**Background**

A purchasing group of public universities wants a small wheeled robot base, with a laser scanner, a depth camera and a payload plate, for indoor courses in mapping and navigation. It buys by tender, about 2,000 a year. Students handle the robots roughly; technicians must keep them running for years.

**Goals**

- Carry 9 kg on the plate's middle at 0.46 m/s, on hard floors and short carpet.
- Run 2.5 hours at a mean 10 W.
- Cross door strips 4 mm high.
- Scan the room in one level plane, with at least 310° unobstructed.
- Offer a payload surface at least 220 mm across that users can drill.
- Hold two user boxes of 70 × 60 × 35 mm inside the base, over M3 clearance holes at 12 mm pitch.
- Stop on touching something ahead, and at a stair edge ahead.
- Let a technician change a worn drive unit with hand tools in 15 minutes.

**Constraints**

- Turn within a 380 mm circle; height at most 390 mm; mass at most 4.5 kg without payload.
- Use the group's existing docks: 22 V, 1.5 A, two contacts 84 mm apart that touch from below, 53 mm behind the robot's front, and a level infrared beam 88 to 92 mm above the floor.
- Take the course computer: 85 × 56 mm, with holes at 58 × 49 mm.
- The battery must be transportable under UN 38.3.
- The tender ceiling is €1,900, so works cost should stay under €950.
- The maker has lasers and presses for sheet, moulding presses for plastics, a machine shop and an electronics line. Its suppliers cast, forge, extrude, weld, wind springs, cut gears, mould rubber, plate and paint.

**Design reasoning**

**What 9 kg on a tower does**

The payload sets the layout. I allow 3.9 kg for the robot, so 12.9 kg rolls, or 127 N. I size drive and tower for full speed in half a second, which is 0.9 m/s². The payload sits far above a small base. With the payload's own centre barely above the plate, I estimate the loaded centre of mass 280 mm up and only 3 mm ahead of the axle, still to be tested. The nose then lifts at 9.81 × 3/280 = 0.1 m/s², so the base will rear at every brisk start.

Four driven wheels would stop that. With a 200 mm wheelbase and friction of 0.6, though, turning on the spot scrubs with 0.6 × 127 × 0.1 = 7.6 N m. That costs each wheel about 0.6 N m, needs two more motors and spoils the odometry. I take two driven wheels, 235 mm apart, and a caster 125 mm ahead. A second rigid caster behind would take most of the weight off the drive wheels on a strip. Instead an acetal roller hangs 134 mm behind the axle, 0.5 mm off the floor, on a leaf of 0.8 mm stainless spring steel. I estimate 4.2 N/mm for leaf and seat, and a lean of about 4° at full acceleration. The controller starts more gently, at 0.06 m/s² at most, to keep the base level on carpet too. The floor rises by 5° from 60 mm behind the axle to leave room for it.

Lidar and camera bracket sit behind the axle, so four sawn steel blocks go ahead of it. Together they weigh 0.39 kg at a mean 82 mm, which moves the empty centre of mass forward by 0.39 × 82/3.9 = 8 mm and keeps the caster down.

**Keeping the scan plane clear**

The lidar scans at 193 mm. Two folded side plates 100 mm wide, 110 mm from its axis, would each hide 49°, too much for the 310° target. Four 10 mm aluminium posts hide about 20° together, and the camera's bracket with its lead and tie about 15°. The posts are 200 mm long because the camera stands over the lidar: from its lens, 102 mm under the plate, it sees 31° upward past the plate's edge. A plate just over the camera would lower the payload but blind it.

The front posts carry 31 N each and the rear ones 13 N, since the plate's middle lies nearer the front pair. A stop at the tyres' grip, in 45 mm from full speed, adds 9 × 2.35/4 = 5.3 N to each at 200 mm, or 168 MPa at the stud's 4 mm relief even if the shoulder gave no help; 6061-T6 yields near 275. The M5 studs clamp the circuit board that forms the deck and screw into brass inserts in the shell. The plate is 4 mm acrylic, laser-cut, since users drill it. Below, ribs on the top cover pass load to the wheel housings.

**A drive unit that comes out downward**

Each wheel needs (12.9 × 0.9 + 0.03 × 127)/2 × 0.036 = 0.28 N m on carpet. A 385 brushed motor gives 0.008 N m. Three spur stages, 12:53, 12:48 and 15:54, make 63.6, so at 75% efficiency the wheel gets 0.38 N m, and 1.08 at the 2.2 A limit. Full speed is 122 rpm at the wheel and 7,760 at the motor, which is rated for 9,500. Bought metal gearmotors would work, but the cost aim decides for moulded acetal and nylon gears behind a hobbed brass pinion.

The gear case is also the suspension arm, in glass-filled nylon. The wheel's middle lies 7 mm outside the outer 686 bearing's, and the bearings are 20 mm apart, so 63 N at the wheel puts 63 × 27/20 = 85 N on the outer one, against a static rating of about 400 N. The spring pulls 18 N at a lever of 46 mm. At 66 mm that is 13 N of tyre load, less than the wheel carries, so the arm rests on its upper stop and the robot stands level. Lifted, the wheel drops 30 mm and a lever switch reports it.

Housing, arm and cover form one module, held to the chassis by two screws. Its leads have slack, and their plugs sit under the main board, within reach through the opening.

**Floor, nose and dock**

The lower covers clear the floor by 4.5 mm and have bevelled edges, for the 4 mm strips. At a strip the caster takes the knock, which I estimate at 7 N m on its 6 mm steel stem. The bare 11.6 mm ABS socket would see 7,000/142 = 49 MPa, over its yield of about 45, so six gussets brace it; the stress that they leave is to be worked out before the mould is cut.

The bumper floats on two pegs with 3 mm of travel. A flag breaks an optical beam after 0.9 mm and touches nothing. Four infrared sensors look down ahead. Two nickelled brass plates meet the dock, and a polished cone in a clear lens turns its level beam down to a receiver. A drawer behind the axle holds the users' boxes, one each side of the tail roller's tunnel.

**Making it 2,000 times a year**

That volume pays for moulds. A folded sheet chassis would need separate brackets for many of the bosses, bays and clips that one ABS moulding includes. Chassis, covers, bumper, drawer and shell are ABS, mostly 2 to 3 mm thick, with 0.6° of draft, rounded inside corners and 3° where mould halves shut on each other. Window, lens and light ring are polycarbonate. The tyre is TPE moulded over its hub. Axle, caster stem and posts are turned; leaf springs, contacts, top plate and camera bracket start as laser-cut sheet.

Battery, lidar, camera, computer, fan, motors, bearings and sensors are bought. The pack is a complete 14.4 V, 1.8 Ah unit with its own protection, so its supplier brings the transport papers. The lidar is a low-cost belt-driven type, again for the price. The fan blows through the shell's rear wall along the computer's heat sink. Leads that bring a board its power use other plug families than those of sensors, motors and fan, so each fits only one socket of its board.

Assembly starts with the wheel modules. Sensors, two of the steel blocks, tail roller and bumper spring go into the chassis from above, modules and caster from below. Then come main board, bumper, top cover, battery and drawer. The shell, with faceplate and computer, twists on to four screws. The deck is held above it while its looped leads are plugged in; posts, camera and plate finish the tower.

**Against the brief**

- Payload and speed: torque and motor speed suffice, but the cap for stair edges misses 0.46 m/s; the lean at starting is to be tested, and a taller payload leans further. A payload set behind the middle rides on the tail roller. That middle is the centre of the plate's arc; halfway along its 250 mm lies 10 mm further back, where 9 kg puts the centre of mass 9 × 10/12.9 − 3 = 4 mm behind the axle. The plate must therefore move 10 mm forward, which isn't in the model yet.
- Running time: 14.4 × 1.8/10 = 2.6 h, met on paper with little reserve; to be tested. Computer, lidar and camera are rated at 4 + 2 + 5 = 11 W before a wheel turns, so with all three at full load the pack falls short of 2.5 hours. So it does at 10 W once age has taken 4% of its capacity; it needs 18650 cells of more than 1.8 Ah.
- Strips: the lower covers clear them by 0.5 mm while the robot stands level, less what the tyres give under 63 N each (to be measured, and the covers raised if they touch); the caster's sloped bowl, 2 mm up, and the tail roller have to climb them, to be tested. At a loaded start of 0.9 m/s² the base would lean back 4°, and the bottom cover's rear edge, 54 mm behind the axle, would come down by 3.8 mm and catch a strip. The nose lifts at 0.1 m/s² on a hard floor; on carpet the drag takes 0.03 × 36 = 1.1 mm of the 3 mm, which leaves 9.81 × 1.9/280 = 0.07 m/s². The controller therefore holds every start, and every stop in reverse, to 0.06 m/s², to be tested; the capped 0.25 m/s then takes 4.2 s, and full speed would take 7.7 s. It reverses at 0.1 m/s at most, which stops in 0.1²/(2 × 0.06) = 0.083 m. An error of 1 mm in the estimated 3 mm shifts the point of lifting by a third, and by half on carpet, so the loaded centre of mass must be measured first, and the plate set further forward if it falls short. From rest with 9 kg, a square 4 mm edge asks 63 N × 16.5 mm = 1.04 N m a wheel. A limit of 1.5 A would give 0.74 and need a run-up; climbing from rest takes at least 1.5 × 1.04/0.74 = 2.1 A. The motors' limit is 2.2 A, which gives 0.74 × 2.2/1.5 = 1.08 N m, and each motor wire has two contacts in its plug, since one is rated for 2 A. That pull also leans the base back on the tail roller; the climb, and gears and motors at that current, are to be tested. Empty it asks 0.32 N m.
- Scan: met while the robot stands level, about 325° clear; a brisk loaded start would tilt the plane by about 4°, which the controller's gentler ones are to prevent.
- Payload surface: met, 271 mm across and 250 mm fore and aft against 220. A point load of 9 kg would sag it by about 4 mm.
- Boxes: met, about 79 × 68 × 40 mm on each side, over 3.5 mm holes at 12 mm pitch. The drawer passes the chassis' rim with only 0.1 mm to spare, so screw heads under it must be sunk flush, for which its holes still lack countersinks.
- Touch: to be tested. Braking at 0.9 m/s² takes 118 mm from full speed, or 35 mm from the capped 0.25 m/s, and the bumper gives 3, so the seven obstacle sensors must slow the robot first.
- Stair edge: missed at full speed. With 9 kg and a friction of 0.6 the tyres' grip stops it in about 45 mm, and in about 54 mm at the 0.4 that I allow for a dusty floor, but the caster's contact follows the front sensors by 25 mm. The controller therefore caps the speed at 0.25 m/s, which takes 54 × (0.25/0.46)² = 16 mm and leaves 9 mm, or 36 ms, for the sensors' delay; to be tested. Full speed needs sensors that see the edge at least 54 + 0.46 × 36 = 71 mm ahead of that contact; their mounting is to be worked out. Nothing looks down behind, so the controller reverses only over floor that the robot has just crossed, and begins to stop at least 100 mm before its end.
- Drive unit change: two screws and two plugs; time to be tested.
- Size: met, a 344 mm turning circle against 380, and 353 mm over the plate's screws against 390.
- Mass: met, 3.9 kg against 4.5.
- Dock: contact positions met, 84 mm apart and 53 mm behind the front; beam height met only from 88 to 91.4 mm: the cone spans 87.5 to 92, but the rim under its cap shades the top 0.6, so the lens must become 0.6 mm taller. The charger is to draw 1.4 of the 1.5 A at 22 V; that and docking are to be tested.
- Computer: met, on four bosses at 58 × 49 mm.
- UN 38.3: the supplier's papers are to be checked.
- Cost: not costed; the works cost must be added up against €950 before release. Moulded structure and gears, brushed motors and the belt-driven lidar serve it.
- Rough use for years: not shown. Falls, lifting by the plate, and the wear of gears and motor brushes are to be tested.

The model that follows still lacks the farther-seeing sensors, the plate's move forward, the drawer's countersinks, the taller lens and the larger cells. I won't release it until all these are in and work, and until the controller's limits and the motors' higher current have passed their tests.

design.py (build123d, millimetres) builds the pieces and their assembly, and ends with product, the parts list, where each made piece names the folder of its shop programs. Its other words: bodies: what moves as one, the first standing still; joins: how the copies of a body hold; joints: a tree, each at 0 in the pose drawn; after: joints that move first; holds_by: the pair that keeps a setting, or hand, or load; stops: copies that meet at the end of a range; couples: gears, screws, belts and cables; followers: pushed along until they touch; rolls: how it runs on the floor; springs: their two ends; cables: drawn only; order: each copy with the way it comes from, and how far; show: about six seconds of the product at work; comes_out: pulls right out; along: threaded on before the wire is fixed; flexes: a piece that bends as the hinge; bends: pressed aside as the other moves; limbs: a latch, tab or flap that bends as part of its piece; carries: the load of its use; yearly: how many are made in a year; spec: the ratings, loads, sizes and flows of such a product; turn: leaves its place by turning; drives: what moves each axis; tools: tool points with their payload. Part 1 of 4:

FILE: design.py
"""The front is -y, the robot's left +x."""
import math
from collections import namedtuple
from functools import cache

from build123d import *


SIDES = (1, -1)  # left, right
DRAFT = 0.6
LEAN = math.tan(math.radians(DRAFT))
WALL = 2.2
ROOT, RIB_ROOT = 1, 0.8  # inside corners of mouldings have half a wall's radius, those of ribs and thin walls less
SHUT_OFF, END_FLANGE = 3, 1.4  # degrees at which a mould's halves close on each other; the flanges inside the side seams, whose edges lean so
PILOT, PILOT_SMALL, PILOT_HARD = 2.3, 1.8, 1.9  # cored holes for tapping screws 2.9 and 2.2, and for 2.2 in PC and filled nylon
CLEAR, CLEAR_SMALL = 3.3, 2.6
PCB, SMALL_PCB = 1.6, 1
EDGE, DRILL_PAST = 0.3, 2.5  # chamfer of turned edges; drilled depth under a thread
GRID, GRID_HOLE = 12, 3.5


def polar(r, angle):
    """A place at that radius, so many degrees to the left of straight ahead."""
    return r * math.sin(math.radians(angle)), -r * math.cos(math.radians(angle))


def both(*places):
    """Each place on the left, then on the right."""
    return [(side * x, y) for x, y in places for side in SIDES]


# Bumper
BUMPER_R, BUMPER_TURN, BUMPER_END = 172, 74, (167.5, -3)  # the round front runs to 74 degrees, then draws in to the side seam
BUMPER_Z, BUMPER_WALL, BUMPER_INNER = 20.5, 3.2, 151.5
CROWN = [(BUMPER_INNER - 3, 86.6), (162, 82), (BUMPER_R + 2, 72)]
BUMPER_TRAVEL, BUMPER_ROCK = 3, 0.65
WINDOW_Z, WINDOW_Y, WINDOW_T, WINDOW_CORNER = (42, 70), -37, 2, 7
MULLIONS = [28, 54]  # degrees
KNOCK_RIB, KNOCK_RIB_Y, KNOCK_RIB_Z = 2.6, -20, (28, 84)  # thickness at the top, place of the pair at the ends, foot and top
STRIP_T, STRIP_R, STRIP_ANGLE = 2.3, 162, 74
STRIP_SCREWS = [(167, side * angle) for angle in (7, 22, 36, 51, 66) for side in SIDES]  # radius, angle
STRIP_BOSS_Z = 29.4
GUIDE, GUIDE_PEG, GUIDE_W, GUIDE_Z = (86, -102), 6.6, 17, (79.2, 81.7)  # slotted arms on pegs
RECEIVER, RECEIVER_D, RECEIVER_Z, RECEIVER_SCREW = (0, -149.5), 19, (81.5, 86.3, 92, 93.5), 6.4
LENS_WALL, LENS_FLOOR, LENS_CORE, LENS_FOOT = 2, 1.2, 10.4, 4.4  # the inside of the receiver's lens
BUMP_BEAM, BUMP_SLOT, BUMP_TRIP = (114, -103, 58), 5, 0.9  # a slotted optical switch's beam and slot, and the bumper's way until its flag breaks the beam
FLAG_T, FLAG_L, FLAG_Z, SIDE_STOP = 2.4, 14, 54, 2.3  # the flag's root, length and foot; how far an outer mullion gives before it meets the carrier
LEAF_T, LEAF_Y, LEAF_Z, LEAF_ROOT, LEAF_ARM, LEAF_R, LEAF_TIP, LEAF_FREE = 0.4, -159, (35, 43), 11, 36, 1.6, (45, 4), 5

# Body
BODY_R, BODY_Y, SEAM_Y, RIM_Z = 164.3, 5, 0.4, 21.5
COVER_Z, COVER_T, COVER_R, RIM_R, RIM_TOP = 84, 2, 146.5, 149.5, 85.3
FLOOR_Z, FLOOR_R, TUB_R, FRONT_WALL_Z, REAR_WALL_Z = 7, 146, 157, 48, 80.5
CLEARANCE, COVER_BEVEL = 4.5, 1.6  # over the floor; the lower covers' edges slide over a door strip
RISE_Y, RISE = 60, 5  # behind the wheels the floor rises by so many degrees
FLOOR_TOP = FLOOR_Z + WALL
COVER_UNDER = COVER_Z - COVER_T
WELL_Z, CUP_Z = 58, 9.8  # where the top cover's wells and the lower covers' cups seat
WELLS_ON_BAY = both((62, -89))
WELLS = both((56, 36), (137.5, 2), (120, 64)) + [(0, 32)]
TABS = [side * angle for angle in (14.5, 58.5) for side in SIDES]  # the bumper's strip hooks under them
CABLE_PORT = (0, 104, 32, 16)  # x, y, width, depth
CHASSIS_GATE, (PLATE_GATE, SHELL_GATE) = (0, -20), both((GRID / 2, GRID / 2))  # where their sprues stand
GATE_RELIEF = (8, 0.7)  # across and deep

# Faceplate and buttons
PLATE_Z, PLATE_T, PLATE_FLAT, PLATE_R, PLATE_EDGE = 93, 2.4, 134, 147, 85.2
OVAL_Y, OVAL, OVAL_SLOPE = -67.5, (120, 68), 24
SCOOP_Y, SCOOP_R = -148, (16.5, 28)
LOCK_R, LOCK_ANGLES, LOCK_TWIST, LOCK_Z = 141, (54.5, -54.5, 145, -145), 2, (84.5, 86.5)
POCKET_ANGLES, POCKET_L = (53, -53, 145, -145), 28
GRIP_ANGLES, RAMP_ANGLE, RAMP = [36 + 1.3 * k for k in range(6)], 44, (7.5, 12)  # ribs and a three-sided ramp for each thumb
NIB_ANGLES, NIB_R, PLATE_SEAM = (9.7, 12.6), 143.3, 116  # two nibs on each side of the scoop; a seam across the bevel
PLATE_RIBS_X, PLATE_RIBS_Y = [(42, -18, 114), (90, -78, 90), (114, -54, 54)], [(-18, 114), (30, 114), (78, 90)]
POWER_D, RING_D, KEY_D, KEY_X, KEY_TOP = 33, 39, 13, 35.5, 85.3
RING_Z, KEY_FLANGE, KEY_TRAVEL, KEY_PLAY = 80.5, 1.2, 0.25, 0.4
KEYS = [(0, OVAL_Y), *both((KEY_X, OVAL_Y))]
PIPS, PIP_D, PIN_HOLE, PIN_HOLE_D = both((21.5, -86)), 2, (-46, -77.5), 1.5  # in the floor of the buttons' well

# Shell, deck and tower
SHELL_R, SHELL_WALL, SHELL_LIP, DECK_Z = 133.5, 2.6, 1.4, 147
NOTCH, LOBE, NOTCH_ROUNDS = (55, -33.5), (67.5, -88.5), (27, 18, 14)
SHELL_FLOOR, DECK_UNDER = PLATE_Z + 2.4, DECK_Z - PCB
USB_ANGLES, USB_R = [side * angle for angle in (121, 139) for side in SIDES], 127.4
POSTS, POST_D, POST_L = both((114.3, -30.6), (90.7, 76.1)), 10, 200
POST_THREAD, POST_TAP = (4, 0.7), 10  # M4 for the plate's screw
STUD_THREAD, POST_STUD, POST_RELIEF, INSERT = (5, 0.8), 9, 1.5, (6.4, 9.5)  # M5 stud into a heat-set insert of 7.1 over its knurl: its hole and length
TOP_R, TOP_FLAT, TOP_T = 135.5, -115, 4
TOP_Z = DECK_Z + POST_L
SHELL_SCREWS = both((72, 96), (60, -12))
DECK_PILLARS, DECK_PILLAR_D = [(31, 26), (-45, 2), (-40, 76), (25, 75)], 9  # round the computer; they carry the deck's middle and the lidar on it
BALLAST, BALLAST_PITCH, BALLAST_HOLE = (12, 36, 30), 2 * GRID, 3.4  # four blocks keep the caster down against the lidar and camera
BALLAST_AT, BALLAST_Z, NOSE_BALLAST, NOSE_BALLAST_Z = (84, -60), 102.5, (39, -104.8), 17  # a pair in the shell's lobes, a pair before the battery
PI_AT, PI_Z, PI_HOLES = (-23, 38), 101.5, [(x, y) for x in (-39, 19) for y in (-24.5, 24.5)]  # Raspberry Pi 4, 58 x 49
FAN_AT, FAN_SEAT = (0, 128.2, 120), 44  # on a flat of the rear wall
VENT_W, VENT_PITCH, INLET_D, OUTLET_X, OUTLET_H, OUTLETS = 3.4, 4.8, 38.6, 33, 30, 7  # slots before the fan, and a row on each side of it
LAMPS = [(10 * k, 10) for k in range(-2, 3)] + both((11, -1))
DECK_KEYS = both((30, -12), (30, -22))
DISPLAY_AT, DISPLAY, DISPLAY_TAPE = (0, -18.5), (34.5, 23, 1.45), (32, 17, 0.5)
FLEX_W, FLEX_T, FLEX_Y, FLEX_NOTCH = 12, 0.3, -31.4, (14, -30.4)  # the display's tail and its fold round the deck's edge; the width and the back of its notch
FLEX_END, FLEX_SOCKET_Y, FLEX_SOCKET = (15.5, 5, 3.2), -25.5, (18.1, 5.6, 2)  # 30 ways at 0.5: the tail's end and how deep it goes in; the socket's mouth under the deck, and its size
FLEX_Z = DECK_UNDER - 0.9
DECK_PLUGS = {"battery": ("Supply", -46, 104, 90), "fan": ("Narrow", 48, 104, -90), "lidar": ("Narrow", 24, 64, -90), "usb": ("Wide", -70, 8, -90)}  # under the deck: kind, x, y, turn
PI_GPIO, RIBBON_Y = (-10, 24.5), 36
RIBBON_AT = (PI_AT[0] - PI_GPIO[0], RIBBON_Y)  # in line with the computer's header; pin 1 of both is at the left end
USER_HEADERS = {"Signal header": (6, 74, 22), "Power header": (4, -52, -12)}  # under the deck: pairs of pins, x, y
USB_LEGS = [(side * 4.32, y, length) for y, length in ((3.1, 1.7), (-1.08, 1.4)) for side in SIDES]  # the slots for a USB-C socket's four legs
DECK_PORT = (-8, 64, 26, 12)  # under the lidar

# Lidar (RPLIDAR A1) and camera (OAK-D Pro)
LIDAR_AT, HEAD_D, HEAD_Z, FRAME_Z = (0, 40), 70, (181.5, 202), (172.5, 177.5)
LIDAR_FEET = [(-28, 28), (-28, -28), (42, 20), (42, -20)]
PULLEY_X, PULLEY_D, BELT_D, BELT_Z, HEAD_GROOVE = 47, 11, 2, 180, 67
FRAME_RIM = (1.5, 1.2)  # width and height of the rim round the lidar's frame
CAMERA, CAMERA_AT, CAMERA_HOLES, LENS_Z, STEREO = (97, 23, 29.5), (0, 57, 239.5), 75, 5, 75
BRACKET_T, BRACKET_R, BRACKET_W, BRACKET_Y, BRACKET_KNEE, BRACKET_SLOPE = 3, 3, 11, 116, 198, 50
BRACKET_SCREWS = both((26, 85)) + [(0, 104)]
CROSSBAR = (88, 13)

# Wheel modules
TRACK, WHEEL_D, WHEEL_W, HUB_D, LUGS = 235, 72, 17, 63, 20
AXLE_Z = WHEEL_D / 2
ARM_X, ARM_T, ARM_WALL = 86, 20, 2  # the gear arm's inner face, and its thickness
PIVOT, MOTOR, HORN = (-66, -15), (-44, 10), (-48, 31)  # from the axle, rearward and up
STAGES = [(0.5, 12, 53), (0.6, 12, 48), (0.7, 15, 54)]  # module, pinion, wheel: 63.6 in all; the first mesh has straight teeth
SHIFT, THINNED = 0.3, (0.07, 0.2)  # in modules; the teeth of pinions and wheels are thinned for backlash
GEAR_W = [(2.6, 6.1), (6.7, 10.7), (11.4, 17.4)]  # where each stage's wheel lies in the arm
GEAR_PIN, PIVOT_PIN, PINION_W, PINION_BORE = 2.5, 4, (2.4, 7.4), 2.28
ARM_SCREWS = [(-59.5, -4), (-21, -19), (12.5, 21.3), (-33.2, 23)]
ARM_ROUNDS = [(*PIVOT, 6), (0, 0, 23), (8, 16, 10), (*MOTOR, 16)]  # the arm's outline is a band round these
TAIL_Y, TAIL_R = 33, 4  # where the arm's tail lands on the module's cover at full drop
IDLER_ANGLE = 160
BEARING = (6, 13, 5)  # 686
BEARING_W, END_FLOAT, JOURNAL = (2, 22), 0.2, BEARING[0] - 0.02  # the outer bearing locates the axle, which slides in the inner one
AXLE_D, AXLE_END, AXLE_TAP, AXLE_FLATS = 8, 36, 7, [(3.3, 9), (2.25, 28.5)]  # a pair of flats for the gear, one for the wheel: their height over the axis, and where they begin
MOTOR_D, MOTOR_L, MOTOR_SCREW, MOTOR_TAB, MOTOR_SHAFT, ENCODER_BORE = 27.7, 37.8, 8, 9.1, 2.3, 10.4
DROP = 2 * math.degrees(math.atan2(-PIVOT[1], -PIVOT[0]))  # 30 mm at the wheel
BOX_X, BOX_Y, NOSE, BOX_Z = (80, 131), (-41.5, 43), (111.4, -77), 76
BOX_SCREWS, MODULE_SCREWS = [(74.5, 22), (136.5, 26), (96, -82.5)], [(66, -6), (138.5, -22)]
MOTOR_BAY = (36, -62, -20)
SPRING_D, SPRING_WIRE, SPRING_COILS, SPRING_FREE = 7, 0.9, 52, 58
SPRING_TENSION = 5  # N, wound into the closed coils
SPRING_X, SPRING_END = ARM_X + ARM_WALL / 2, (31, 67)
HOOK_ARM = (SPRING_END[1] - 6, SPRING_END[1] - 1.5)  # underside and top of the arm that carries the housing's hook
HORN_BACK, HORN_HEAD, HORN_NECK, SPRING_WAY = 3.5, 4.5, 3.2, 7.6  # the open hook on the arm; the slot in the housing's roof that the spring goes in by

# Caster, battery, drawer and sensors
CASTER_AT, CASTER_D, CASTER_ROOF, TRAIL, ROLLER_D, ROLLER_W, ROLLER_PIN = (0, -125), 40, 36, 9, 22, 15, 3
ROLLER_TREAD, ROLLER_GATE_R = 14.4, 8.65  # the rim is narrower than the hub, so that the gate's stub on its side clears the fork
THRUST_WASHER, THRUST_LAND, FORK_THROAT = (6.4, 12, 1.6), 8.6, -5.2  # ISO 7089 M6; the ring on the fork that bears on it; the front of the roller's slot
FORK_TOP, FORK_BOSS, ROLLER_PIN_L = CASTER_ROOF - THRUST_WASHER[2], 11.4, 32
BOWL_Z, BOWL_FLAT, BOWL_SLOPE, BOWL_ROUND = (2, 28), 6, 25, 5  # the fork's bowl is a ramp before the roller: underside and rim, the flat's radius, degrees, the round at its side
STEM_D, STEM_NECK, STEM_HEAD, STEM_Z = 6, 5.2, 9, (23.5, 60.5, 62.5, 65.5)  # head, neck from and to, tip
SOCKET_D, SOCKET_Z, FINGERS_D, CASTER_RIBS_Z = 11.6, 54, 9, 42.7  # the socket is closed up to that height, and its gussets fall from there to the well's rim
REAR_Y, REAR_D, REAR_W, REAR_GAP = 134, 22, 16, 0.5  # the rear roller: place, size, room between its ears, height over the floor
REAR_SLEEVE, REAR_BOLT = (3.2, 5), (3, 25)  # it turns on a steel sleeve, which a bolt clamps between the ears
REAR_T, REAR_R, REAR_Z, REAR_ROOT_W, REAR_EAR, REAR_BEND = 0.8, 3.2, 24, 38, (10, 4), 15  # its leaf spring: strip, bends, underside, width, ears' width and reach under the bolt, degrees of travel
REAR_SCREWS, REAR_HEEL, REAR_ROOT, REAR_TAPER = both((11, 81)), 66, 85, 100
REAR_AXIS, REAR_BORE = REAR_GAP + REAR_D / 2, REAR_BOLT[0] + 0.2
REAR_WINDOW, TUNNEL = (17.5, REAR_Y - 13, REAR_Y + 15), (REAR_ROOT_W / 2 + 1.5, REAR_Y + 16, 41)  # in the floor: half width, front, rear; under the drawer: half width, end, roof
BATTERY, BATTERY_Y, BATTERY_PLUG_X = (132, 22, 40), -84, 14
BAY_TOP, BATTERY_BAY = 50, [size / 2 + 0.9 for size in BATTERY[:2]]
CONNECTOR, CONNECTOR_EAR = (18, 8), (14.5, 5, 1.5)  # the battery connector's nose; its ears' screws, height and thickness
BOTTOM_SCREWS = both((64, -109), (20, -56)) + [(0, 47)]
SPEAKER_AT = (0, 3)
CONTACT_AT, CONTACT, CONTACT_T, CONTACT_Z, CONTACT_SCREW = (42, -119), (14, 14), 0.5, (6.4, 16), 12
DRAWER_X, DRAWER_Y, DRAWER_Z, RAIL_X, BAY_KNEE = 104, 60, (RIM_Z + 0.1, 64), 66, 92
CARGO_WALL = (DRAWER_Y - 2.6, DRAWER_Y + 0.17)  # before the drawer: its two faces at the floor
REAR_RIBS = (REAR_ROOT_W / 2 + 2.5, DRAWER_Z[0] - 0.4)  # beside the rear spring and under the drawer: place and top
LATCH_X, LATCH_Y, LATCH_W, LATCH_BARB, LATCH_BEND = 3.5 * GRID, (112, 138), 10, 1.3, 4
EYE, EYE_CLIP, EYE_SHELF = (14.8, 9, 10), 6.8, 1.4  # an infrared sensor's housing over its two clips, their width, and the shelf that they grip
CLIFF_EYES = [(147, side * angle) for angle in (17, 64) for side in SIDES]
TRACKER, EYE_Z = (137, 41), 17
WALL_EYES, WALL_EYE_R = [0] + [side * angle for angle in (18, 38, 65) for side in SIDES], 150.5
CARRIER_R, CARRIER_EDGE, CARRIER_ANGLE, CARRIER_TOP = 139, TUB_R + 0.4, 71, FRONT_WALL_Z + 3
LEAF_SCREWS, CARRIER_SCREWS = both((22, -146.5)), both(polar(146.5, MULLIONS[1]), polar(122, 40))

# Bought units: detector switch 13 x 6, tactile switch 6 x 6 x 7.3, loudspeaker 28 x 5 and fan 40 x 10
SWITCH_L, SWITCH_H, SWITCH_T, SWITCH_BELOW, SWITCH_PITCH, SWITCH_HOLE = 12.8, 6.5, 5.8, 1.5, 6.5, 2
SWITCH_HX, SWITCH_HY, SWITCH_REACH, SWITCH_WIDE = -5.4, 5.3, 10.8, 3.2
SWITCH_LIFT, SWITCH_PRESSED = 40, 12  # degrees of the lever, free and at full drop; its contacts slide and are closed from 30 down to 0, which leaves 3.1 and 2.2 at the tip
SWITCH_TX, SWITCH_TERM_W, SWITCH_TERM_L, SWITCH_TERM_T = [-5.08, 0, 5.08], 1.2, 3.5, 0.5
TACT_W, TACT_H, TACT_HB, TACT_BUTTON, TACT_RIM, TACT_SQ = 6, 7.3, 3.5, 3.5, 4.3, 2.4
TACT_PX, TACT_PY, TACT_LEG, TACT_PIN, TACT_SPAN = 6.5, 4.5, 0.7, 3.5, 7
SPEAKER_D, SPEAKER_H, SPEAKER_RIM, SPEAKER_RIM_H, SPEAKER_TRAY, SPEAKER_FLOOR, SPEAKER_CUP, SPEAKER_VENT = 28, 5, 2, 0.6, 2.6, 22, 13.5, 2.2
FAN_S, FAN_T, FAN_P, FAN_HOLE, FAN_FL, FAN_BORE, FAN_HUB, FAN_BLADES, FAN_ARMS, FAN_ARM, FAN_WIRE = 40, 10, 32, 3.5, 5, 37.4, 21, 7, 3, 2, 1.2

# Boards
MAIN, MAIN_Z = (-77, 77, -112, -12), 64
MAIN_ON_BAY, MAIN_ON_FLOOR = both((40, -86)), both((20, -28)) + [(0, -46)]
PILLARS = [(WELLS, WELL_Z), (MAIN_ON_FLOOR, MAIN_Z), (CARRIER_SCREWS, FRONT_WALL_Z), (LEAF_SCREWS, FRONT_WALL_Z - LEAF_T)]  # the chassis' tall screw bosses: places and top
ADAPTER_AT, ADAPTER, ADAPTER_Z, ADAPTER_SCREWS = (0, 58), (70, 34), 71.5, both((30, 0))
ADAPTER_PLUGS = {"main": ("Link", 16, -1), "battery": ("Supply", -8, 1)}
ADAPTER_USB_X, USB_INSET = 8, 3.2
Family = namedtuple("Family", "name pitch amps side back mouth end high")  # JST, side entry: from the pins to the side, the back, the mouth and the plug's end
PH, XH, VH = Family("PH", 2, 2, 1.95, 1.35, 6.25, 8.5, 4.8), Family("XH", 2.5, 3, 2.45, 2.3, 9.2, 12, 6.1), Family("VH", 3.96, 10, 1.95, 2, 13.4, 19, 8.5)
CONNECTORS = {"Narrow": (PH, 3), "Wide": (PH, 6), "Supply": (XH, 2), "Link": (XH, 6), "Battery": (VH, 3), "Motor": (PH, 8)}  # a lead that brings power fits one socket of its board only
PLUGS = {  # the main board's sockets: kind, x, and -1 at the front edge or 1 at the rear
    "right cliff": ("Wide", -68, -1), "right obstacle": ("Wide", -51, -1), "right bump": ("Narrow", -37, -1), "charge": ("Supply", -26, -1), "dock": ("Narrow", -12, -1),
    "battery": ("Battery", 4, -1), "left bump": ("Narrow", 20, -1), "left obstacle": ("Wide", 34, -1), "tracker": ("Wide", 51, -1), "left cliff": ("Wide", 68, -1),
    "right drop": ("Narrow", -52, 1), "right wheel": ("Motor", -36, 1), "speaker": ("Narrow", -12, 1), "adapter": ("Link", 10, 1), "left wheel": ("Motor", 36, 1), "left drop": ("Narrow", 52, 1)}
PLUGS_BELOW = ["right drop", "right wheel", "left wheel", "left drop"]  # under the board, where a finger reaches them through the modules' openings


# Features that the pieces share. Each adds to, or cuts from, the part that is being built.

CUT, KEEP = Mode.SUBTRACT, Mode.INTERSECT
UP = (Align.CENTER, Align.CENTER, Align.MIN)


def drawn(sketch, z0, z1, draft=DRAFT):
    """The sketch as a solid from z0 to z1 that narrows on its way by the draft."""
    solids = []
    for face in sketch.faces():
        solid = Solid.extrude(face.moved(Pos(0, 0, z0)), (0, 0, z1 - z0))
        if draft:
            walls = [f for f in solid.faces() if abs(f.normal_at().Z) < 0.01]
            solid = solid.draft(walls, Plane((0, 0, z0), z_dir=(0, 0, z1 - z0)), draft)
        solids.append(solid)
    return solids[0] if len(solids) == 1 else Compound(solids)


def pad(sketch, z0, z1, draft=DRAFT, mode=Mode.ADD):
    add(drawn(sketch, z0, z1, draft), mode=mode)


def oblong(x0, x1, y0, y1, r=0):
    with BuildSketch() as sketch:
        with Locations(((x0 + x1) / 2, (y0 + y1) / 2)):
            RectangleRounded(abs(x1 - x0), abs(y1 - y0), r) if r else Rectangle(abs(x1 - x0), abs(y1 - y0))
    return sketch.sketch


def figure(corners, r=0):
    with BuildSketch() as sketch:
        with BuildLine():
            Polyline(*corners, close=True)
        make_face()
        if r:
            fillet(sketch.vertices(), r)
    return sketch.sketch


def slot(x, y, length, width):
    with BuildSketch() as sketch:
        with Locations((x, y)):
            SlotOverall(max(length, width), min(length, width), rotation=0 if length > width else 90)
    return sketch.sketch


def block(x0, x1, y0, y1, z0, z1, r=0, draft=DRAFT, mode=Mode.ADD):
    pad(oblong(x0, x1, y0, y1, r), z0, z1, draft, mode)


def brick(x0, x1, y0, y1, z0, z1, r=0, mode=Mode.ADD):
    block(x0, x1, y0, y1, z0, z1, r, 0, mode)


def spun(profile):
    """A solid turned about z from corners (r, z); a corner of four numbers is an arc through the first two to the last two."""
    with BuildSketch(Plane.XZ) as section:
        with BuildLine():
            for last, corner in zip(profile, profile[1:] + profile[:1]):
                ThreePointArc(last[-2:], corner[:2], corner[2:]) if len(corner) == 4 else Line(last[-2:], corner)
        make_face()
    return Solid.revolve(section.sketch.face(), 360, Axis.Z).rotate(Axis.Z, 90)


def turned(profile, mode=Mode.ADD):
    add(spun(profile), mode=mode)


def boss(d, z0, z1, draft=DRAFT, mode=Mode.ADD):
    """A round boss or cored hole, d across at z1 and wider by the draft at z0, where it starts."""
    turned([(0, z0), (d / 2 + abs(z1 - z0) * math.tan(math.radians(draft)), z0), (d / 2, z1), (0, z1)], mode)


def disc(d, z0, z1, mode=Mode.ADD):
    boss(d, z0, z1, 0, mode)


def bore(d, z0, z1):
    disc(d, z0, z1, CUT)


def pilot(d, mouth, floor, lead=0.4, mode=CUT):
    """A straight hole with a lead-in at its mouth."""
    turned([(0, mouth), (d / 2 + lead, mouth), (d / 2, mouth + math.copysign(lead, floor - mouth)), (d / 2, floor), (0, floor)], mode)


def seat(d, mouth, floor, land):
    """A cored hole that is straight for the land at its floor, and drafted from there to its mouth."""
    step, way = floor + math.copysign(land, mouth - floor), math.copysign(1, floor - mouth)
    wide = d / 2 + abs(mouth - step) * 2 * LEAN
    turned([(0, mouth), (wide + 0.3, mouth), (wide, mouth + 0.3 * way), (d / 2, step), (d / 2, floor), (0, floor)], CUT)


def gate_relief(place, z, way):
    """A dimple for the stub of the sprue on the piece that lies against this face."""
    with Locations(place):
        boss(GATE_RELIEF[0], z, z + way * GATE_RELIEF[1], 45, CUT)


def tapped_hole(d, pitch, mouth, depth):
    """A blind thread down from the mouth, with its countersink and its drill's point."""
    r, core, floor = d / 2, (d - pitch) / 2, mouth - depth - DRILL_PAST
    turned([(0, mouth), (r + EDGE, mouth), (r, mouth - EDGE), (r, mouth - depth), (core, mouth - depth), (core, floor), (0, floor - 0.6 * core)], CUT)


def facing(r, angle, z=0):
    """A place on a circle, turned so that its -y points outward."""
    return Location((*polar(r, angle), z), (0, 0, angle))


def sector(r0, r1, angle):
    with BuildSketch() as sketch:
        with BuildLine():
            ThreePointArc(polar(r1, -angle), (0, -r1), polar(r1, angle))
            Line(polar(r1, angle), polar(r0, angle))
            ThreePointArc(polar(r0, angle), (0, -r0), polar(r0, -angle))
            Line(polar(r0, -angle), polar(r1, -angle))
        make_face()
    return sketch.sketch


def other_hand(shape):
    return shape.mirror(Plane.YZ)


def inside_corners(part, least=49):
    """The edges at which two faces meet in an inside corner that turns by so many degrees at least."""
    normals, corners = {}, ShapeList()
    for face in part.faces():
        for edge in face.edges():
            normal = face.normal_at(edge @ 0.5)
            if edge in normals and normal.cross(normals[edge]).dot(edge % 0.5) < -math.sin(math.radians(least)):
                corners.append(edge)
            normals[edge] = normal
    return corners


def within(r):
    """Picks the edges that lie inside that radius about z."""
    return lambda edge: math.hypot(edge.center().X, edge.center().Y) < r


# Bumper

def bumper_plan(inset):
    """The bumper seen from above, so far inside its skin."""
    x, y = polar(BUMPER_R - inset, BUMPER_TURN)
    end_x, end_y = BUMPER_END[0] - inset, BUMPER_END[1] + 1
    with BuildSketch() as plan:
        with BuildLine():
            front = ThreePointArc((-x, y), (0, inset - BUMPER_R), (x, y))
            TangentArc((x, y), (end_x, end_y), tangent=front % 1)
            TangentArc((-x, y), (-end_x, end_y), tangent=-(front % 0))
            Line((-end_x, end_y), (end_x, end_y))
        make_face()
    return plan.sketch


def under_crown(inset):
    (r0, z0), (r1, z1), (r2, z2) = CROWN
    return spun([(0, 0), (r2, 0), (r2, z2 - inset * 1.3), (r1, z1 - inset, r0, z0 - inset * 0.9), (0, z0 - inset * 0.9)])


@cache
def bumper_body(inset, bottom=BUMPER_Z):
    """All that lies so far inside the bumper's wall and crown."""
    with BuildPart() as body:
        pad(bumper_plan(inset - (BUMPER_Z - bottom) * LEAN), bottom, 90)
        add(under_crown(inset), mode=KEEP)
    return body.part


def window_zone(inset):
    """The infrared window's outline, seen from the side and run across the bumper."""
    (z0, z1), y = WINDOW_Z, WINDOW_Y - inset
    with BuildPart() as zone:
        with BuildSketch(Plane.YZ) as side:
            with BuildLine():
                flare = (y + 180) * LEAN * 0.12
                Polyline((y, z0 + inset), (-180, z0 + inset - flare), (-180, z1 - inset + flare), (y, z1 - inset), close=True)
            make_face()
            fillet(side.vertices().group_by(Axis.X)[-1], WINDOW_CORNER - inset)
        extrude(amount=180, both=True)
    return zone.part


def behind_bumper():
    return drawn(oblong(-220, 220, BUMPER_END[1] - 0.7, 60), 90, 10)


def between_bumper_flanges():
    x = BUMPER_END[0] - BUMPER_WALL - 0.1
    return drawn(oblong(-x, x, KNOCK_RIB_Y, 60), BUMPER_Z, 90, SHUT_OFF)


def knock_ribs():
    """Ribs behind the inner mullions and near the ends. At the end of the travel and of the rock they bear on the body, and take a knock off the pegs."""
    (foot, top), t, rock = KNOCK_RIB_Z, KNOCK_RIB / 2, math.radians(BUMPER_ROCK)
    lean, x = (top - FRONT_WALL_Z) * LEAN, polar(BUMPER_R - 2, MULLIONS[0])[0]
    front = lean - math.sqrt(CARRIER_EDGE ** 2 - (x - t + lean) ** 2) - BUMPER_TRAVEL - 0.02
    y, wall = KNOCK_RIB_Y + t, TUB_R - (top - RIM_Z) * LEAN
    end = math.sqrt(wall ** 2 - (y + BUMPER_TRAVEL / 2 + wall * rock) ** 2) + (y - GUIDE[1]) * rock + 0.02
    with BuildPart() as ribs:
        for side in SIDES:
            block(side * (x - t), side * (x + t), -BUMPER_R, front, top, foot + 8)
            block(side * end, side * (BUMPER_R + 2), KNOCK_RIB_Y - t, y, top, foot)
        add(bumper_body(WINDOW_T + 0.4), mode=KEEP)
    return ribs.part


def bump_flags():
    """A flag hangs from the crown before each optical switch. A hit from ahead moves it 3 rearward, one from its side 1.8."""
    (x, y, z), top = BUMP_BEAM, KNOCK_RIB_Z[1]
    edge = y - BUMP_TRIP + (top - z) * LEAN
    with BuildPart() as flags:
        with Locations(*both((x, edge))):
            block(-FLAG_T / 2, FLAG_T / 2, -FLAG_L, 0, top, FLAG_Z)
        add(bumper_body(WINDOW_T + 0.4), mode=KEEP)
    return flags.part


def make_bumper():
    x, y = GUIDE
    with BuildPart() as lugs:
        with Locations(*[facing(r, angle) for r, angle in STRIP_SCREWS]):
            block(-2.4, 2.4, -3.4, 2.2, STRIP_BOSS_Z, BUMPER_Z, r=1.5)
    with BuildPart() as openings:
        add(window_zone(3))
        with Locations(*both(*[(polar(BUMPER_R - 2, angle)[0], 0) for angle in MULLIONS])):
            brick(-4, 4, -190, 0, 0, 90, mode=CUT)
    with BuildPart() as flanges:
        block(-180, 180, BUMPER_END[1] - 0.7 - END_FLANGE, 10, 90, BUMPER_Z)
        add(bumper_body(1), mode=KEEP)
        add(between_bumper_flanges(), mode=CUT)
    with BuildPart() as bumper:
        add(bumper_body(0))
        add(bumper_body(BUMPER_WALL, 10), mode=CUT)
        add(knock_ribs())
        fillet(inside_corners(bumper.part, 20), ROOT)
        add(flanges.part)
        add(behind_bumper(), mode=CUT)
        bore(2 * BUMPER_INNER, 70, 100)
        add(window_zone(0) - bumper_body(WINDOW_T, 15), mode=CUT)
        add(openings.part, mode=CUT)
        add(lugs.part)
        add(bump_flags())
        with Locations(*[polar(r, angle) for r, angle in STRIP_SCREWS]):
            pilot(PILOT_SMALL, BUMPER_Z, STRIP_BOSS_Z - 0.9, 0.3)
        for side in SIDES:  # guide arms
            with Locations(facing(BUMPER_INNER + 1.3, side * math.degrees(math.asin(x / BUMPER_INNER)))):
                block(-14, 14, -1.2, 2, 84, GUIDE_Z[0])
            with BuildSketch(mode=Mode.PRIVATE) as arm:
                add(oblong(side * x - GUIDE_W / 2, side * x + GUIDE_W / 2, y - 40, y + 7, 5))
                Circle(BUMPER_INNER + 1.2, mode=KEEP)
                add(slot(side * x, y - BUMPER_TRAVEL / 2, GUIDE_PEG + 0.6, GUIDE_PEG + BUMPER_TRAVEL + 0.04), mode=CUT)
            pad(arm.sketch, *GUIDE_Z, 0)
        with Locations(RECEIVER):  # the dock receiver's seat
            boss(RECEIVER_D + 1.6, RECEIVER_Z[0], RECEIVER_Z[1], 3)
            bore(9, 80, 90)
            pad(slot(0, 0, 2 * RECEIVER_SCREW + LENS_FOOT + 0.4, LENS_FOOT + 0.4), RECEIVER_Z[0] - 1, 90, 0, CUT)  # for the lens's feet
    return bumper.part


def make_bumper_window():
    with BuildPart() as window:
        add(bumper_body(0))
        add(bumper_body(WINDOW_T, 15), mode=CUT)
        add(window_zone(0.25), mode=KEEP)
    return window.part


def make_bumper_strip():
    with BuildPart() as strip:
        pad(sector(STRIP_R, BUMPER_R - 0.4, STRIP_ANGLE), BUMPER_Z, BUMPER_Z - STRIP_T, 2)
        with Locations(*[polar(r, angle) for r, angle in STRIP_SCREWS]):
            bore(CLEAR_SMALL, 0, BUMPER_Z)
    return strip.part


def make_receiver_lens():
    """A clear cup round a core. The core's hollow cone, at 45 degrees and polished, mirrors the dock's level beams down on to the receiver by total reflection."""
    height, r, core, foot = RECEIVER_Z[2] - RECEIVER_Z[1], RECEIVER_D / 2, LENS_CORE / 2, RECEIVER_Z[0] - RECEIVER_Z[1]
    with BuildPart() as lens:
        turned([(0, 0), (r, 0), (r - 0.08, height), (r - LENS_WALL + 0.08, height), (r - LENS_WALL, LENS_FLOOR), (core + 0.08, LENS_FLOOR), (core, height), (height - LENS_FLOOR, height), (0, LENS_FLOOR)])
        with Locations(*both((RECEIVER_SCREW, 0))):  # the screws end under the beams
            boss(LENS_FOOT, 0, foot)
            pilot(PILOT_HARD, foot, LENS_FLOOR, 0.2)
    return lens.part


def make_receiver_cap():
    thick, r = RECEIVER_Z[3] - RECEIVER_Z[2], RECEIVER_D / 2
    spigot = r - LENS_WALL
    with BuildPart() as cap:  # its spigot stands in the lens's wall
        turned([(0, 0), (spigot - 1.3, 0), (spigot - 1.25, -0.6), (spigot - 0.2, -0.6), (spigot, 0), (r, 0), (r, thick - 0.6), (r - 0.6, thick), (0, thick)])
    return cap.part


# Top cover, faceplate and buttons

def body_shape(inset, bottom=RIM_Z):
    """The rear body's skin about its own centre, so far inside."""
    r = lambda z: BODY_R - inset - (z - RIM_Z) * LEAN
    top = RIM_TOP - inset * 1.2
    return spun([(0, bottom), (r(bottom), bottom), (r(80), top - 5), (r(80) - 1.2, top - 2.3, r(80) - 4, top - 1), (r(80) - 14, top), (0, top)]).moved(Pos(0, BODY_Y))


def before_seam():
    return drawn(oblong(-220, 220, -220, SEAM_Y + 0.8), 90, 10)


def between_cover_flanges():
    with BuildPart() as cone:
        with Locations((0, BODY_Y)):
            boss(2 * (BODY_R - WALL - 4), RIM_Z, RIM_TOP, SHUT_OFF)
    return cone.part


def drawer_opening():
    """Its sides are bevelled square to the skirt, more toward their feet."""
    top = DRAWER_Z[1] + 0.6
    with BuildPart() as opening:
        block(-DRAWER_X - 1.2, DRAWER_X + 1.2, 100, 220, 10, top)
        with Locations(Location((0, BODY_Y), 180)):
            pad(sector(COVER_R, 240, math.degrees(math.asin((DRAWER_X + 1.4) / BODY_R))), top, 10, -SHUT_OFF)
    return opening.part


def make_top_cover():
    with BuildPart() as flanges:
        block(-180, 180, -10, SEAM_Y + 0.8 + END_FLANGE, 90, RIM_Z)
        add(body_shape(1), mode=KEEP)
        add(between_cover_flanges(), mode=CUT)
    with BuildPart() as rear:
        add(body_shape(0))
        add(body_shape(WALL + 0.2, 10), mode=CUT)
        add(flanges.part)
        boss(2 * RIM_R, 90, COVER_Z, 3, CUT)
        turned([(COVER_R - 2, COVER_UNDER), (RIM_R + 1.5, COVER_UNDER), (RIM_R + 2.5, COVER_Z - 0.5), (RIM_R, COVER_Z), (COVER_R - 2, COVER_Z)])
        add(before_seam(), mode=CUT)
        add(drawer_opening(), mode=CUT)
    with BuildPart() as cover:
        disc(2 * COVER_R, COVER_UNDER, COVER_Z)
        add(rear.part)
        boss(7, COVER_Z, RIM_TOP, 20)  # the sprue's pad
        with Locations((0, SCOOP_Y)):
            bore(2 * SCOOP_R[0] - 1, 80, 90)
        for side in SIDES:  # ribs that bear on the wheel housings and keep the drawer down
            with Locations((side * 96, 0), (side * 106, 0)):
                block(-0.8, 0.8, NOSE[1] + 6, BOX_Y[1] - 6, COVER_UNDER, BOX_Z)
            with Locations((side * (DRAWER_X - 5), DRAWER_Y + 14), (side * (DRAWER_X - 5), DRAWER_Y + 50)):
                block(-4.4, 4.4, -0.8, 0.8, COVER_UNDER, DRAWER_Z[1] + 0.3)
        with Locations((0, -2), (0, 20)):
            block(-76, 76, -0.8, 0.8, COVER_UNDER, COVER_UNDER - 5)
        with Locations(*WELLS_ON_BAY, *WELLS):
            boss(10, COVER_UNDER, WELL_Z)
            boss(6.6, COVER_Z, WELL_Z + 2, mode=CUT)
            bore(CLEAR, WELL_Z, WELL_Z + 2)
        with Locations(*both(GUIDE)):
            bore(CLEAR, 80, 90)
        with Locations(*[polar(LOCK_R, angle) for angle in LOCK_ANGLES]):
            disc(6.4, COVER_Z, LOCK_Z[0])
            boss(6, COVER_UNDER, 75)
            pilot(PILOT, LOCK_Z[0], 76.2)
        with Locations(ADAPTER_AT), Locations(*ADAPTER_SCREWS):
            boss(6, COVER_UNDER, ADAPTER_Z + PCB)
            pilot(PILOT, ADAPTER_Z + PCB, COVER_UNDER)
        pad(slot(*CABLE_PORT), 80, 90, 0, CUT)
        with Locations((0, OVAL_Y)):
            bore(RING_D, 80, 90)
            with Locations(*both((KEY_X, 0))):
                bore(KEY_D + 2 * KEY_PLAY, 80, 90)
        with Locations(*PIPS):
            boss(PIP_D - 0.4, COVER_Z, COVER_Z + 0.4, 25)
        with Locations(PIN_HOLE):
            bore(PIN_HOLE_D, 80, 90)
    return cover.part


def grid_holes():
    """The places of the mounting grid that the faceplate's rim, well, scoop and port leave free."""
    reach = (OVAL[0] - OVAL[1]) / 2
    places = [(GRID * i, GRID * j) for i in range(-11, 12) for j in range(-11, 12)]
    return [(x, y) for x, y in places if math.hypot(x, y) < PLATE_FLAT - 3.5 and math.hypot(max(abs(x) - reach, 0), y - OVAL_Y) > OVAL[1] / 2 + 5
            and math.hypot(x, y - SCOOP_Y) > SCOOP_R[1] + 4.5 and (abs(x) > CABLE_PORT[2] / 2 + 4 or abs(y - CABLE_PORT[1]) > CABLE_PORT[3] / 2 + 4)]


def faceplate_body():
    return spun([(0, COVER_Z), (PLATE_R, COVER_Z), (PLATE_R, PLATE_EDGE), (PLATE_FLAT, PLATE_Z), (0, PLATE_Z)])


def on_bevel(r, angle):
    """A place on the faceplate's bevel, with its z square to it."""
    slope = (PLATE_Z - PLATE_EDGE) / (PLATE_R - PLATE_FLAT)
    return facing(r, angle, PLATE_Z - (r - PLATE_FLAT) * slope) * Rot(math.degrees(math.atan(slope)), 0, 0)


def make_faceplate():
    under, (r0, r1), middle = PLATE_Z - PLATE_T, SCOOP_R, (PLATE_FLAT + PLATE_R) / 2
    with BuildPart() as room:
        turned([(0, 80), (PLATE_R - 2.4, 80), (PLATE_R - 2.5, COVER_Z), (PLATE_FLAT - 0.7, under), (0, under)])
        pad(slot(0, OVAL_Y, OVAL[0] + 4.6, OVAL[1] + 4.6), PLATE_Z, COVER_Z - 5, OVAL_SLOPE, CUT)
        fillet(room.edges(Select.NEW).group_by(Axis.Z)[-1], ROOT)
        with Locations((0, SCOOP_Y)):
            turned([(0, 79), (r0 + 2.6, 79), (r0 + 2.8, COVER_Z), (r1 + 3, PLATE_Z - 0.5), (0, PLATE_Z - 0.5)], CUT)
        with Locations(*[facing(LOCK_R, angle) for angle in POCKET_ANGLES]):
            block(-POCKET_L / 2 - 1.6, POCKET_L / 2 + 1.6, -8, 6.4, PLATE_Z, LOCK_Z[0], r=2, mode=CUT)
        for side in SIDES:
            for x, y0, y1 in PLATE_RIBS_X:
                block(side * x - 0.8, side * x + 0.8, y0, y1, PLATE_Z, COVER_Z, mode=CUT)
        for y, x in PLATE_RIBS_Y:
            block(-x, x, y - 0.8, y + 0.8, PLATE_Z, COVER_Z, mode=CUT)
    with BuildPart() as plate:
        add(faceplate_body())
        add(room.part, mode=CUT)
        for side in SIDES:
            with Locations(*[on_bevel(middle + 0.5, side * angle) for angle in GRIP_ANGLES]):
                block(-0.9, 0.9, -5, 5, -0.6, 0.6, draft=32)
            with Locations(on_bevel(middle, side * RAMP_ANGLE)):
                pad(figure([(0, -side * RAMP[1] / 2), (side * RAMP[0], 0), (0, side * RAMP[1] / 2)]), -0.4, 1.5, 50)
            with Locations(*[on_bevel(NIB_R, side * angle) for angle in NIB_ANGLES]):
                block(-0.9, 0.9, -3.3, 3.3, -0.6, 0.6, draft=32)
            with Locations(on_bevel(middle, side * PLATE_SEAM)):
                block(-0.6, 0.6, -9, 9, 0.3, -0.3, draft=25, mode=CUT)
        pad(slot(0, OVAL_Y, *OVAL), PLATE_Z, COVER_Z - 1, OVAL_SLOPE, CUT)
        with Locations((0, SCOOP_Y)):
            turned([(0, 80), (r0, 80), (r0, PLATE_EDGE), (r1, PLATE_Z), (0, PLATE_Z)], CUT)
        with Locations(*[facing(LOCK_R, angle) for angle in POCKET_ANGLES]):
            block(-POCKET_L / 2, POCKET_L / 2, -10, 5, PLATE_Z, LOCK_Z[1], r=1.5, draft=3, mode=CUT)
        for angle in LOCK_ANGLES:  # keyholes of the twist lock
            with BuildSketch(mode=Mode.PRIVATE) as keyhole:
                with Locations(facing(LOCK_R, angle + LOCK_TWIST / 2)):
                    SlotCenterToCenter(LOCK_R * math.radians(LOCK_TWIST), CLEAR)
                with Locations(polar(LOCK_R, angle + LOCK_TWIST)):
                    Circle(2.95)
            pad(keyhole.sketch, 80, LOCK_Z[1] + 0.01, 0, CUT)
        pad(slot(*CABLE_PORT), under - 1, PLATE_Z, 0, CUT)
        with Locations(*grid_holes()):
            bore(GRID_HOLE, under - 1, PLATE_Z)
        gate_relief(SHELL_GATE, PLATE_Z, -1)
    return plate.part


def make_light_ring():
    r, inner = RING_D / 2 - 0.1, POWER_D / 2 + KEY_PLAY
    with BuildPart() as ring:
        turned([(inner, RING_Z), (r + 2, RING_Z), (r + 2, COVER_UNDER), (r, COVER_UNDER), (r, COVER_Z), (r - 0.4, COVER_Z + 0.4), (inner + 0.1, COVER_Z + 0.4)])
    return ring.part


def push_button(d, flange):
    """A cap whose flange lies under that height, and whose stem grips a tactile switch's square head."""
    r, foot = d / 2, MAIN_Z + PCB + 4.9
    with BuildPart() as button:
        turned([(0, KEY_TOP - 1.8), (r - 1.7, KEY_TOP - 1.8), (r - 1.6, flange - KEY_FLANGE), (r + 1.3, flange - KEY_FLANGE), (r + 1.3, flange), (r + 0.05, flange), (r, KEY_TOP - 0.6), (r - 0.6, KEY_TOP), (0, KEY_TOP)])
        block(-2.3, 2.3, -2.3, 2.3, KEY_TOP - 1.8, foot, r=0.8)
        fillet(inside_corners(button.part).group_by(Axis.Z)[-1], RIB_ROOT)
        brick(-1.18, 1.18, -1.18, 1.18, foot, foot + 2.4, mode=CUT)
        boss(1.9, foot + 2.4, KEY_TOP - 1.8, mode=CUT)
    return button.part


def make_power_button():
    return push_button(POWER_D, RING_Z - KEY_PLAY)


def make_side_button():
    return push_button(KEY_D, COVER_UNDER - KEY_PLAY)


# Shell, deck and tower

@cache
def shell_plan(inset=0):
    with BuildSketch() as plan:
        with Locations(Rot(0, 0, -90)):
            Circle(SHELL_R)
        half = [NOTCH, LOBE, (150, LOBE[1]), (150, -150)]
        add(figure(half + [(-x, y) for x, y in reversed(half)]), mode=CUT)
        for x, r in zip((NOTCH[0], LOBE[0], math.sqrt(SHELL_R ** 2 - LOBE[1] ** 2)), NOTCH_ROUNDS):
            fillet([v for v in plan.vertices() if abs(abs(v.X) - x) < 0.01], r)
        if inset:
            offset(amount=-inset)
    return plan.sketch


def fan_place():
    """The fan's inlet face, which leans with the shell's wall."""
    return Location(FAN_AT, (90 - DRAFT, 0, 0))


def pi_place(z=PI_Z):
    return Location((*PI_AT, z), (0, 0, 180))


def usb_notches():
    with BuildPart() as notches:
        with Locations(*[facing(SHELL_R, angle) for angle in USB_ANGLES]):
            block(-7.1, 7.1, -3, 6, DECK_Z + 1, DECK_UNDER - 5.6, draft=SHUT_OFF)
    return notches.part

def fan_openings():
    """The sunk panel that the fan is screwed to, its slots over the whole ring of the blades, and the outlets beside it."""
    half, ends = FAN_SEAT / 2 - 1, (INLET_D - VENT_W) / 2
    outlets = both(*[(x, math.sqrt(SHELL_R ** 2 - x ** 2)) for x in (OUTLET_X + VENT_PITCH * k for k in range(OUTLETS))])
    with BuildPart() as openings:
        with Locations(fan_place()):
            block(-half, half, -half - 2, half, -8, -SHELL_WALL, r=3, draft=2)
            with GridLocations(FAN_P, FAN_P, 2, 2):
                disc(3.4, -3, 0)
            for x, _ in both(*[(VENT_PITCH * (k + 0.5), 0) for k in range(4)]):
                pad(slot(x, 0, VENT_W, 2 * math.sqrt(ends ** 2 - x ** 2) + VENT_W), -3, 0, 1.5)
        with Locations(*[Location((x, y, FAN_AT[2]), (90, 0, 0)) for x, y in outlets]):
            pad(slot(0, 0, VENT_W, OUTLET_H), -2, 5.5, 1)
    return openings.part


def ballast_screws():
    return [(x, y + v * BALLAST_PITCH / 2) for x, y in both(BALLAST_AT) for v in SIDES]


def make_shell():
    foot, half = SHELL_FLOOR - FAN_AT[2] - 0.5, FAN_SEAT / 2
    with BuildPart() as shell:
        pad(shell_plan(), DECK_Z, PLATE_Z)
        pad(shell_plan(SHELL_WALL), DECK_Z, SHELL_FLOOR, mode=CUT)
        for px, py in POSTS:  # ribs from the pillars under the posts to the wall
            with Locations(facing(math.hypot(px, py), math.degrees(math.atan2(px, -py)))):
                block(-1, 1, -13, 0, SHELL_FLOOR, DECK_UNDER - 9)
        for places, d, top in ((POSTS, 14, DECK_UNDER - 9), (DECK_PILLARS, DECK_PILLAR_D, DECK_UNDER), (SHELL_SCREWS, 6.2, PLATE_Z + 9.5), (ballast_screws(), 7, BALLAST_Z)):
            with Locations(*places):
                boss(d, SHELL_FLOOR, top)
        with Locations(pi_place(0)), Locations(*PI_HOLES):
            boss(5, SHELL_FLOOR, PI_Z)
        with Locations(*POSTS):
            boss(9, PLATE_Z, DECK_UNDER - INSERT[1] - 3, mode=CUT)
        with Locations(*DECK_PILLARS):
            boss(DECK_PILLAR_D - 4, PLATE_Z, DECK_UNDER - 2, mode=CUT)
        fillet(inside_corners(shell.part), ROOT)
        pad(shell_plan(SHELL_LIP), DECK_Z, DECK_UNDER, 0, CUT)
        add(usb_notches(), mode=CUT)
        half_notch = FLEX_NOTCH[0] / 2  # room for the fold of the display's tail
        block(-half_notch, half_notch, NOTCH[1] + SHELL_LIP, FLEX_SOCKET_Y, DECK_UNDER, FLEX_Z - 1, r=0.8, mode=CUT)
        with Locations(*POSTS):
            boss(2 * INSERT[0], DECK_UNDER - 9, DECK_UNDER)
            pilot(INSERT[0], DECK_UNDER, DECK_UNDER - INSERT[1] - 1, 0.2)
        with Locations(*SHELL_SCREWS):
            pilot(PILOT, PLATE_Z, PLATE_Z + 8.2)
        with Locations(*ballast_screws()):
            pilot(PILOT, BALLAST_Z, PLATE_Z + 1)
        with Locations(pi_place(0)), Locations(*PI_HOLES):
            pilot(PILOT_SMALL, PI_Z, SHELL_FLOOR, 0.3)
        pad(slot(*CABLE_PORT), PLATE_Z, SHELL_FLOOR, 0, CUT)
        gate_relief(PLATE_GATE, PLATE_Z, 1)
        with Locations(fan_place()):  # the fan's seat, which closes round its frame
            pad(figure([(-half - 0.5, foot), (half + 0.5, foot), (half, half + 0.5), (-half, half + 0.5)]), 0, -2.75, 0)
        add(fan_openings(), mode=CUT)
    return shell.part


def deck_holes():
    """x, y and size of each screw hole in the deck."""
    return [(x, y, STUD_THREAD[0] + 0.3) for x, y in POSTS] + [(LIDAR_AT[0] + x, LIDAR_AT[1] + y, 2.7) for x, y in LIDAR_FEET] + [(x, y, 3.2) for x, y in BRACKET_SCREWS]


def deck_outline():
    with BuildSketch() as outline:
        add(shell_plan(SHELL_LIP + 0.4))
        add(slot(*DECK_PORT), mode=CUT)
        add(oblong(-FLEX_NOTCH[0] / 2, FLEX_NOTCH[0] / 2, NOTCH[1] - 2, FLEX_NOTCH[1], 1), mode=CUT)
    return outline.sketch


def board(outline, holes, thick=PCB, usb_sockets=()):
    with BuildPart() as laminate:
        with BuildSketch():
            add(outline)
            for x, y, d in holes:
                with Locations((x, y)):
                    Circle(d / 2, mode=CUT)
            for place in usb_sockets:
                for x, y, length in USB_LEGS:
                    add(slot(x, y, 0.6, length).moved(place), mode=CUT)
        extrude(amount=thick)
    return laminate.part


def make_deck():
    return board(deck_outline(), deck_holes(), usb_sockets=[facing(USB_R, angle) for angle in USB_ANGLES])


def make_post():
    r, root = POST_D / 2, STUD_THREAD[0] / 2 - 0.5
    with BuildPart() as post:  # M5 stud below and M4 thread above
        turned([(0, -POST_STUD), (root, -POST_STUD), (root + 0.5, 0.5 - POST_STUD), (root + 0.5, -POST_RELIEF), (root, -POST_RELIEF), (root, 0), (r - EDGE, 0), (r, EDGE), (r, POST_L - EDGE), (r - EDGE, POST_L), (0, POST_L)])
        tapped_hole(*POST_THREAD, POST_L, POST_TAP)
    return post.part


def make_top_plate():
    with BuildPart() as plate:
        with BuildSketch():
            with Locations(Rot(0, 0, -90)):
                Circle(TOP_R)
            add(oblong(-TOP_R, TOP_R, -TOP_R - 1, TOP_FLAT), mode=CUT)
            with Locations(*POSTS):
                Circle(4.5 / 2, mode=CUT)
        extrude(amount=TOP_T)
    return plate.part


def bent_strip(corners, thick, radius):
    """The section of a strip along a line of corners, with that inner radius at each."""
    with BuildSketch() as section:
        with BuildLine():
            FilletPolyline(*corners, radius=radius + thick / 2)
        trace(line_width=thick)
    return section.sketch


def bracket_line():
    """The middle of the camera bracket's sheet, seen from the side: toe, heel, knee, neck, top."""
    half, back = BRACKET_T / 2, CAMERA_AT[1] + CAMERA[1]
    y, foot = BRACKET_Y + half, DECK_Z + half
    neck = BRACKET_KNEE + (y - back - half) / math.tan(math.radians(BRACKET_SLOPE))
    return [(BRACKET_SCREWS[0][1] - 5.5, foot), (y, foot), (y, BRACKET_KNEE), (back + half, neck), (back + half, CAMERA_AT[2] + CROSSBAR[1] / 2)]


def bracket_foot(heel):
    """The foot's outline as far as the heel."""
    (x, y), w = BRACKET_SCREWS[0], BRACKET_W / 2
    half = [(x + 5.5, y - 5.5), (x + 5.5, y + 5), (w, BRACKET_Y - 8), (w, heel)]
    return half + [(-u, v) for u, v in reversed(half)]


def make_camera_bracket():
    line, (long, high) = bracket_line(), CROSSBAR
    with BuildPart() as bracket:
        with BuildSketch(Plane.YZ):
            add(bent_strip(line, BRACKET_T, BRACKET_R))
        extrude(amount=BRACKET_W / 2, both=True)
        with BuildSketch(Plane.XY.offset(DECK_Z)) as foot:
            add(figure(bracket_foot(BRACKET_Y - 6)))
            fillet([v for v in foot.vertices() if abs(v.X) > BRACKET_W], 4)
            with Locations(*BRACKET_SCREWS):
                Circle(1.7, mode=CUT)
        extrude(amount=BRACKET_T)
        with Locations(*BRACKET_SCREWS):
            bore(3.4, DECK_Z, DECK_Z + BRACKET_T)
        with BuildSketch(Plane.XZ.offset(-line[-1][0])):
            with Locations((0, CAMERA_AT[2])):
                RectangleRounded(long, high, 4)
                with Locations(*both((CAMERA_HOLES / 2, 0))):
                    Circle(2.25, mode=CUT)
        extrude(amount=BRACKET_T / 2, both=True)
    return bracket.part


def make_ballast():
    with BuildPart() as weight:
        Box(*BALLAST, align=UP)
        with GridLocations(0, BALLAST_PITCH, 1, 2):
            bore(BALLAST_HOLE, 0, BALLAST[2])
    return weight.part


def drawer_body(inset):
    z0, z1 = DRAWER_Z
    with BuildPart() as body:
        block(inset - DRAWER_X, DRAWER_X - inset, DRAWER_Y - 0.4 + inset, 185, z1, z0 + inset, r=5 - inset)
        with Locations((0, BODY_Y)):
            boss(2 * (BODY_R - 0.6 - inset), z1, z0, mode=KEEP)
        x, end, roof = [size + inset for size in TUNNEL]  # over the rear roller and its spring
        block(-x, x, DRAWER_Y - 10, end, z0, roof, r=3 + inset, mode=CUT)
    return body.part


def finger_notch():
    z = DRAWER_Z[1]
    with BuildPart() as notch:
        with BuildSketch(Plane.XZ.offset(-150)):
            add(figure([(-26, z + 8), (-20, z - 13), (20, z - 13), (26, z + 8)], 5))
        extrude(amount=-60)
    return notch.part


def make_cargo_drawer():
    z0, (y0, y1) = DRAWER_Z[0], LATCH_Y
    with BuildPart() as drawer:
        add(drawer_body(0))
        add(drawer_body(2), mode=CUT)
        fillet(inside_corners(drawer.part), ROOT)
        add(finger_notch(), mode=CUT)
        with BuildSketch(mode=Mode.PRIVATE) as slit:  # the detent's tongue
            add(oblong(LATCH_X - LATCH_W / 2 - 1.5, LATCH_X + LATCH_W / 2 + 1.5, y0, y1 + 1.5))
            add(oblong(LATCH_X - LATCH_W / 2, LATCH_X + LATCH_W / 2, y0 - 1, y1), mode=CUT)
        pad(slit.sketch, z0, z0 + 2, 0, CUT)
        with BuildSketch(Plane.YZ.offset(LATCH_X)):
            add(figure([(y1 - 6.5, z0), (y1 - 4, z0 - LATCH_BARB), (y1 - 2.2, z0 - LATCH_BARB), (y1 - 0.5, z0)]))
        extrude(amount=LATCH_W / 2, both=True)
        places = [(GRID * i, GRID * j) for i in range(-7, 8) for j in range(6, 12) if abs(i) > 2 and math.hypot(i, j) * GRID < 150]
        with Locations(*[(x, y) for x, y in places if abs(x - LATCH_X) > LATCH_W or y < y0 - GRID]):
            bore(GRID_HOLE, z0, z0 + 2)
    return drawer.part


# Chassis and what it carries

def cup_seat():
    """A boss that takes a cover's cup and its screw from below."""
    boss(13, FLOOR_Z, CUP_Z + 2)
    boss(6.4, CUP_Z + 2, CUP_Z + 10)
    bore(9.9, FLOOR_Z, CUP_Z)
    pilot(PILOT, CUP_Z, CUP_Z + 8.5)


def cup():
    """A cover's sunk seat for a screw head."""
    turned([(0, FLOOR_Z), (4.65, FLOOR_Z), (4.6, CUP_Z - 0.4), (4.2, CUP_Z), (0, CUP_Z)])
    bore(6.2, CLEARANCE, CUP_Z - 2)
    bore(CLEAR, CLEARANCE, CUP_Z)


def module_opening(grow=0, r=0):
    """The hole in the floor that the left wheel module passes."""
    (x0, x1), (y0, y1), (x, front, rear), g = BOX_X, BOX_Y, MOTOR_BAY, grow + 0.7
    with BuildSketch() as opening:
        add(figure([(x - grow, front - grow), (x0 - 4.5 - g, front - grow), (x0 - 4.5 - g, NOSE[1] - g), (NOSE[0] + 4.2 + g, NOSE[1] - g), (NOSE[0] + 4.2 + g, y0 - g),
                    (x1 + g, y0 - g), (x1 + g, y1 + g), (x0 - g, y1 + g), (x0 - g, rear + grow), (x - grow, rear + grow)], r))
        with Locations(*BOX_SCREWS):
            Circle(6.5 + g)
    return opening.sketch
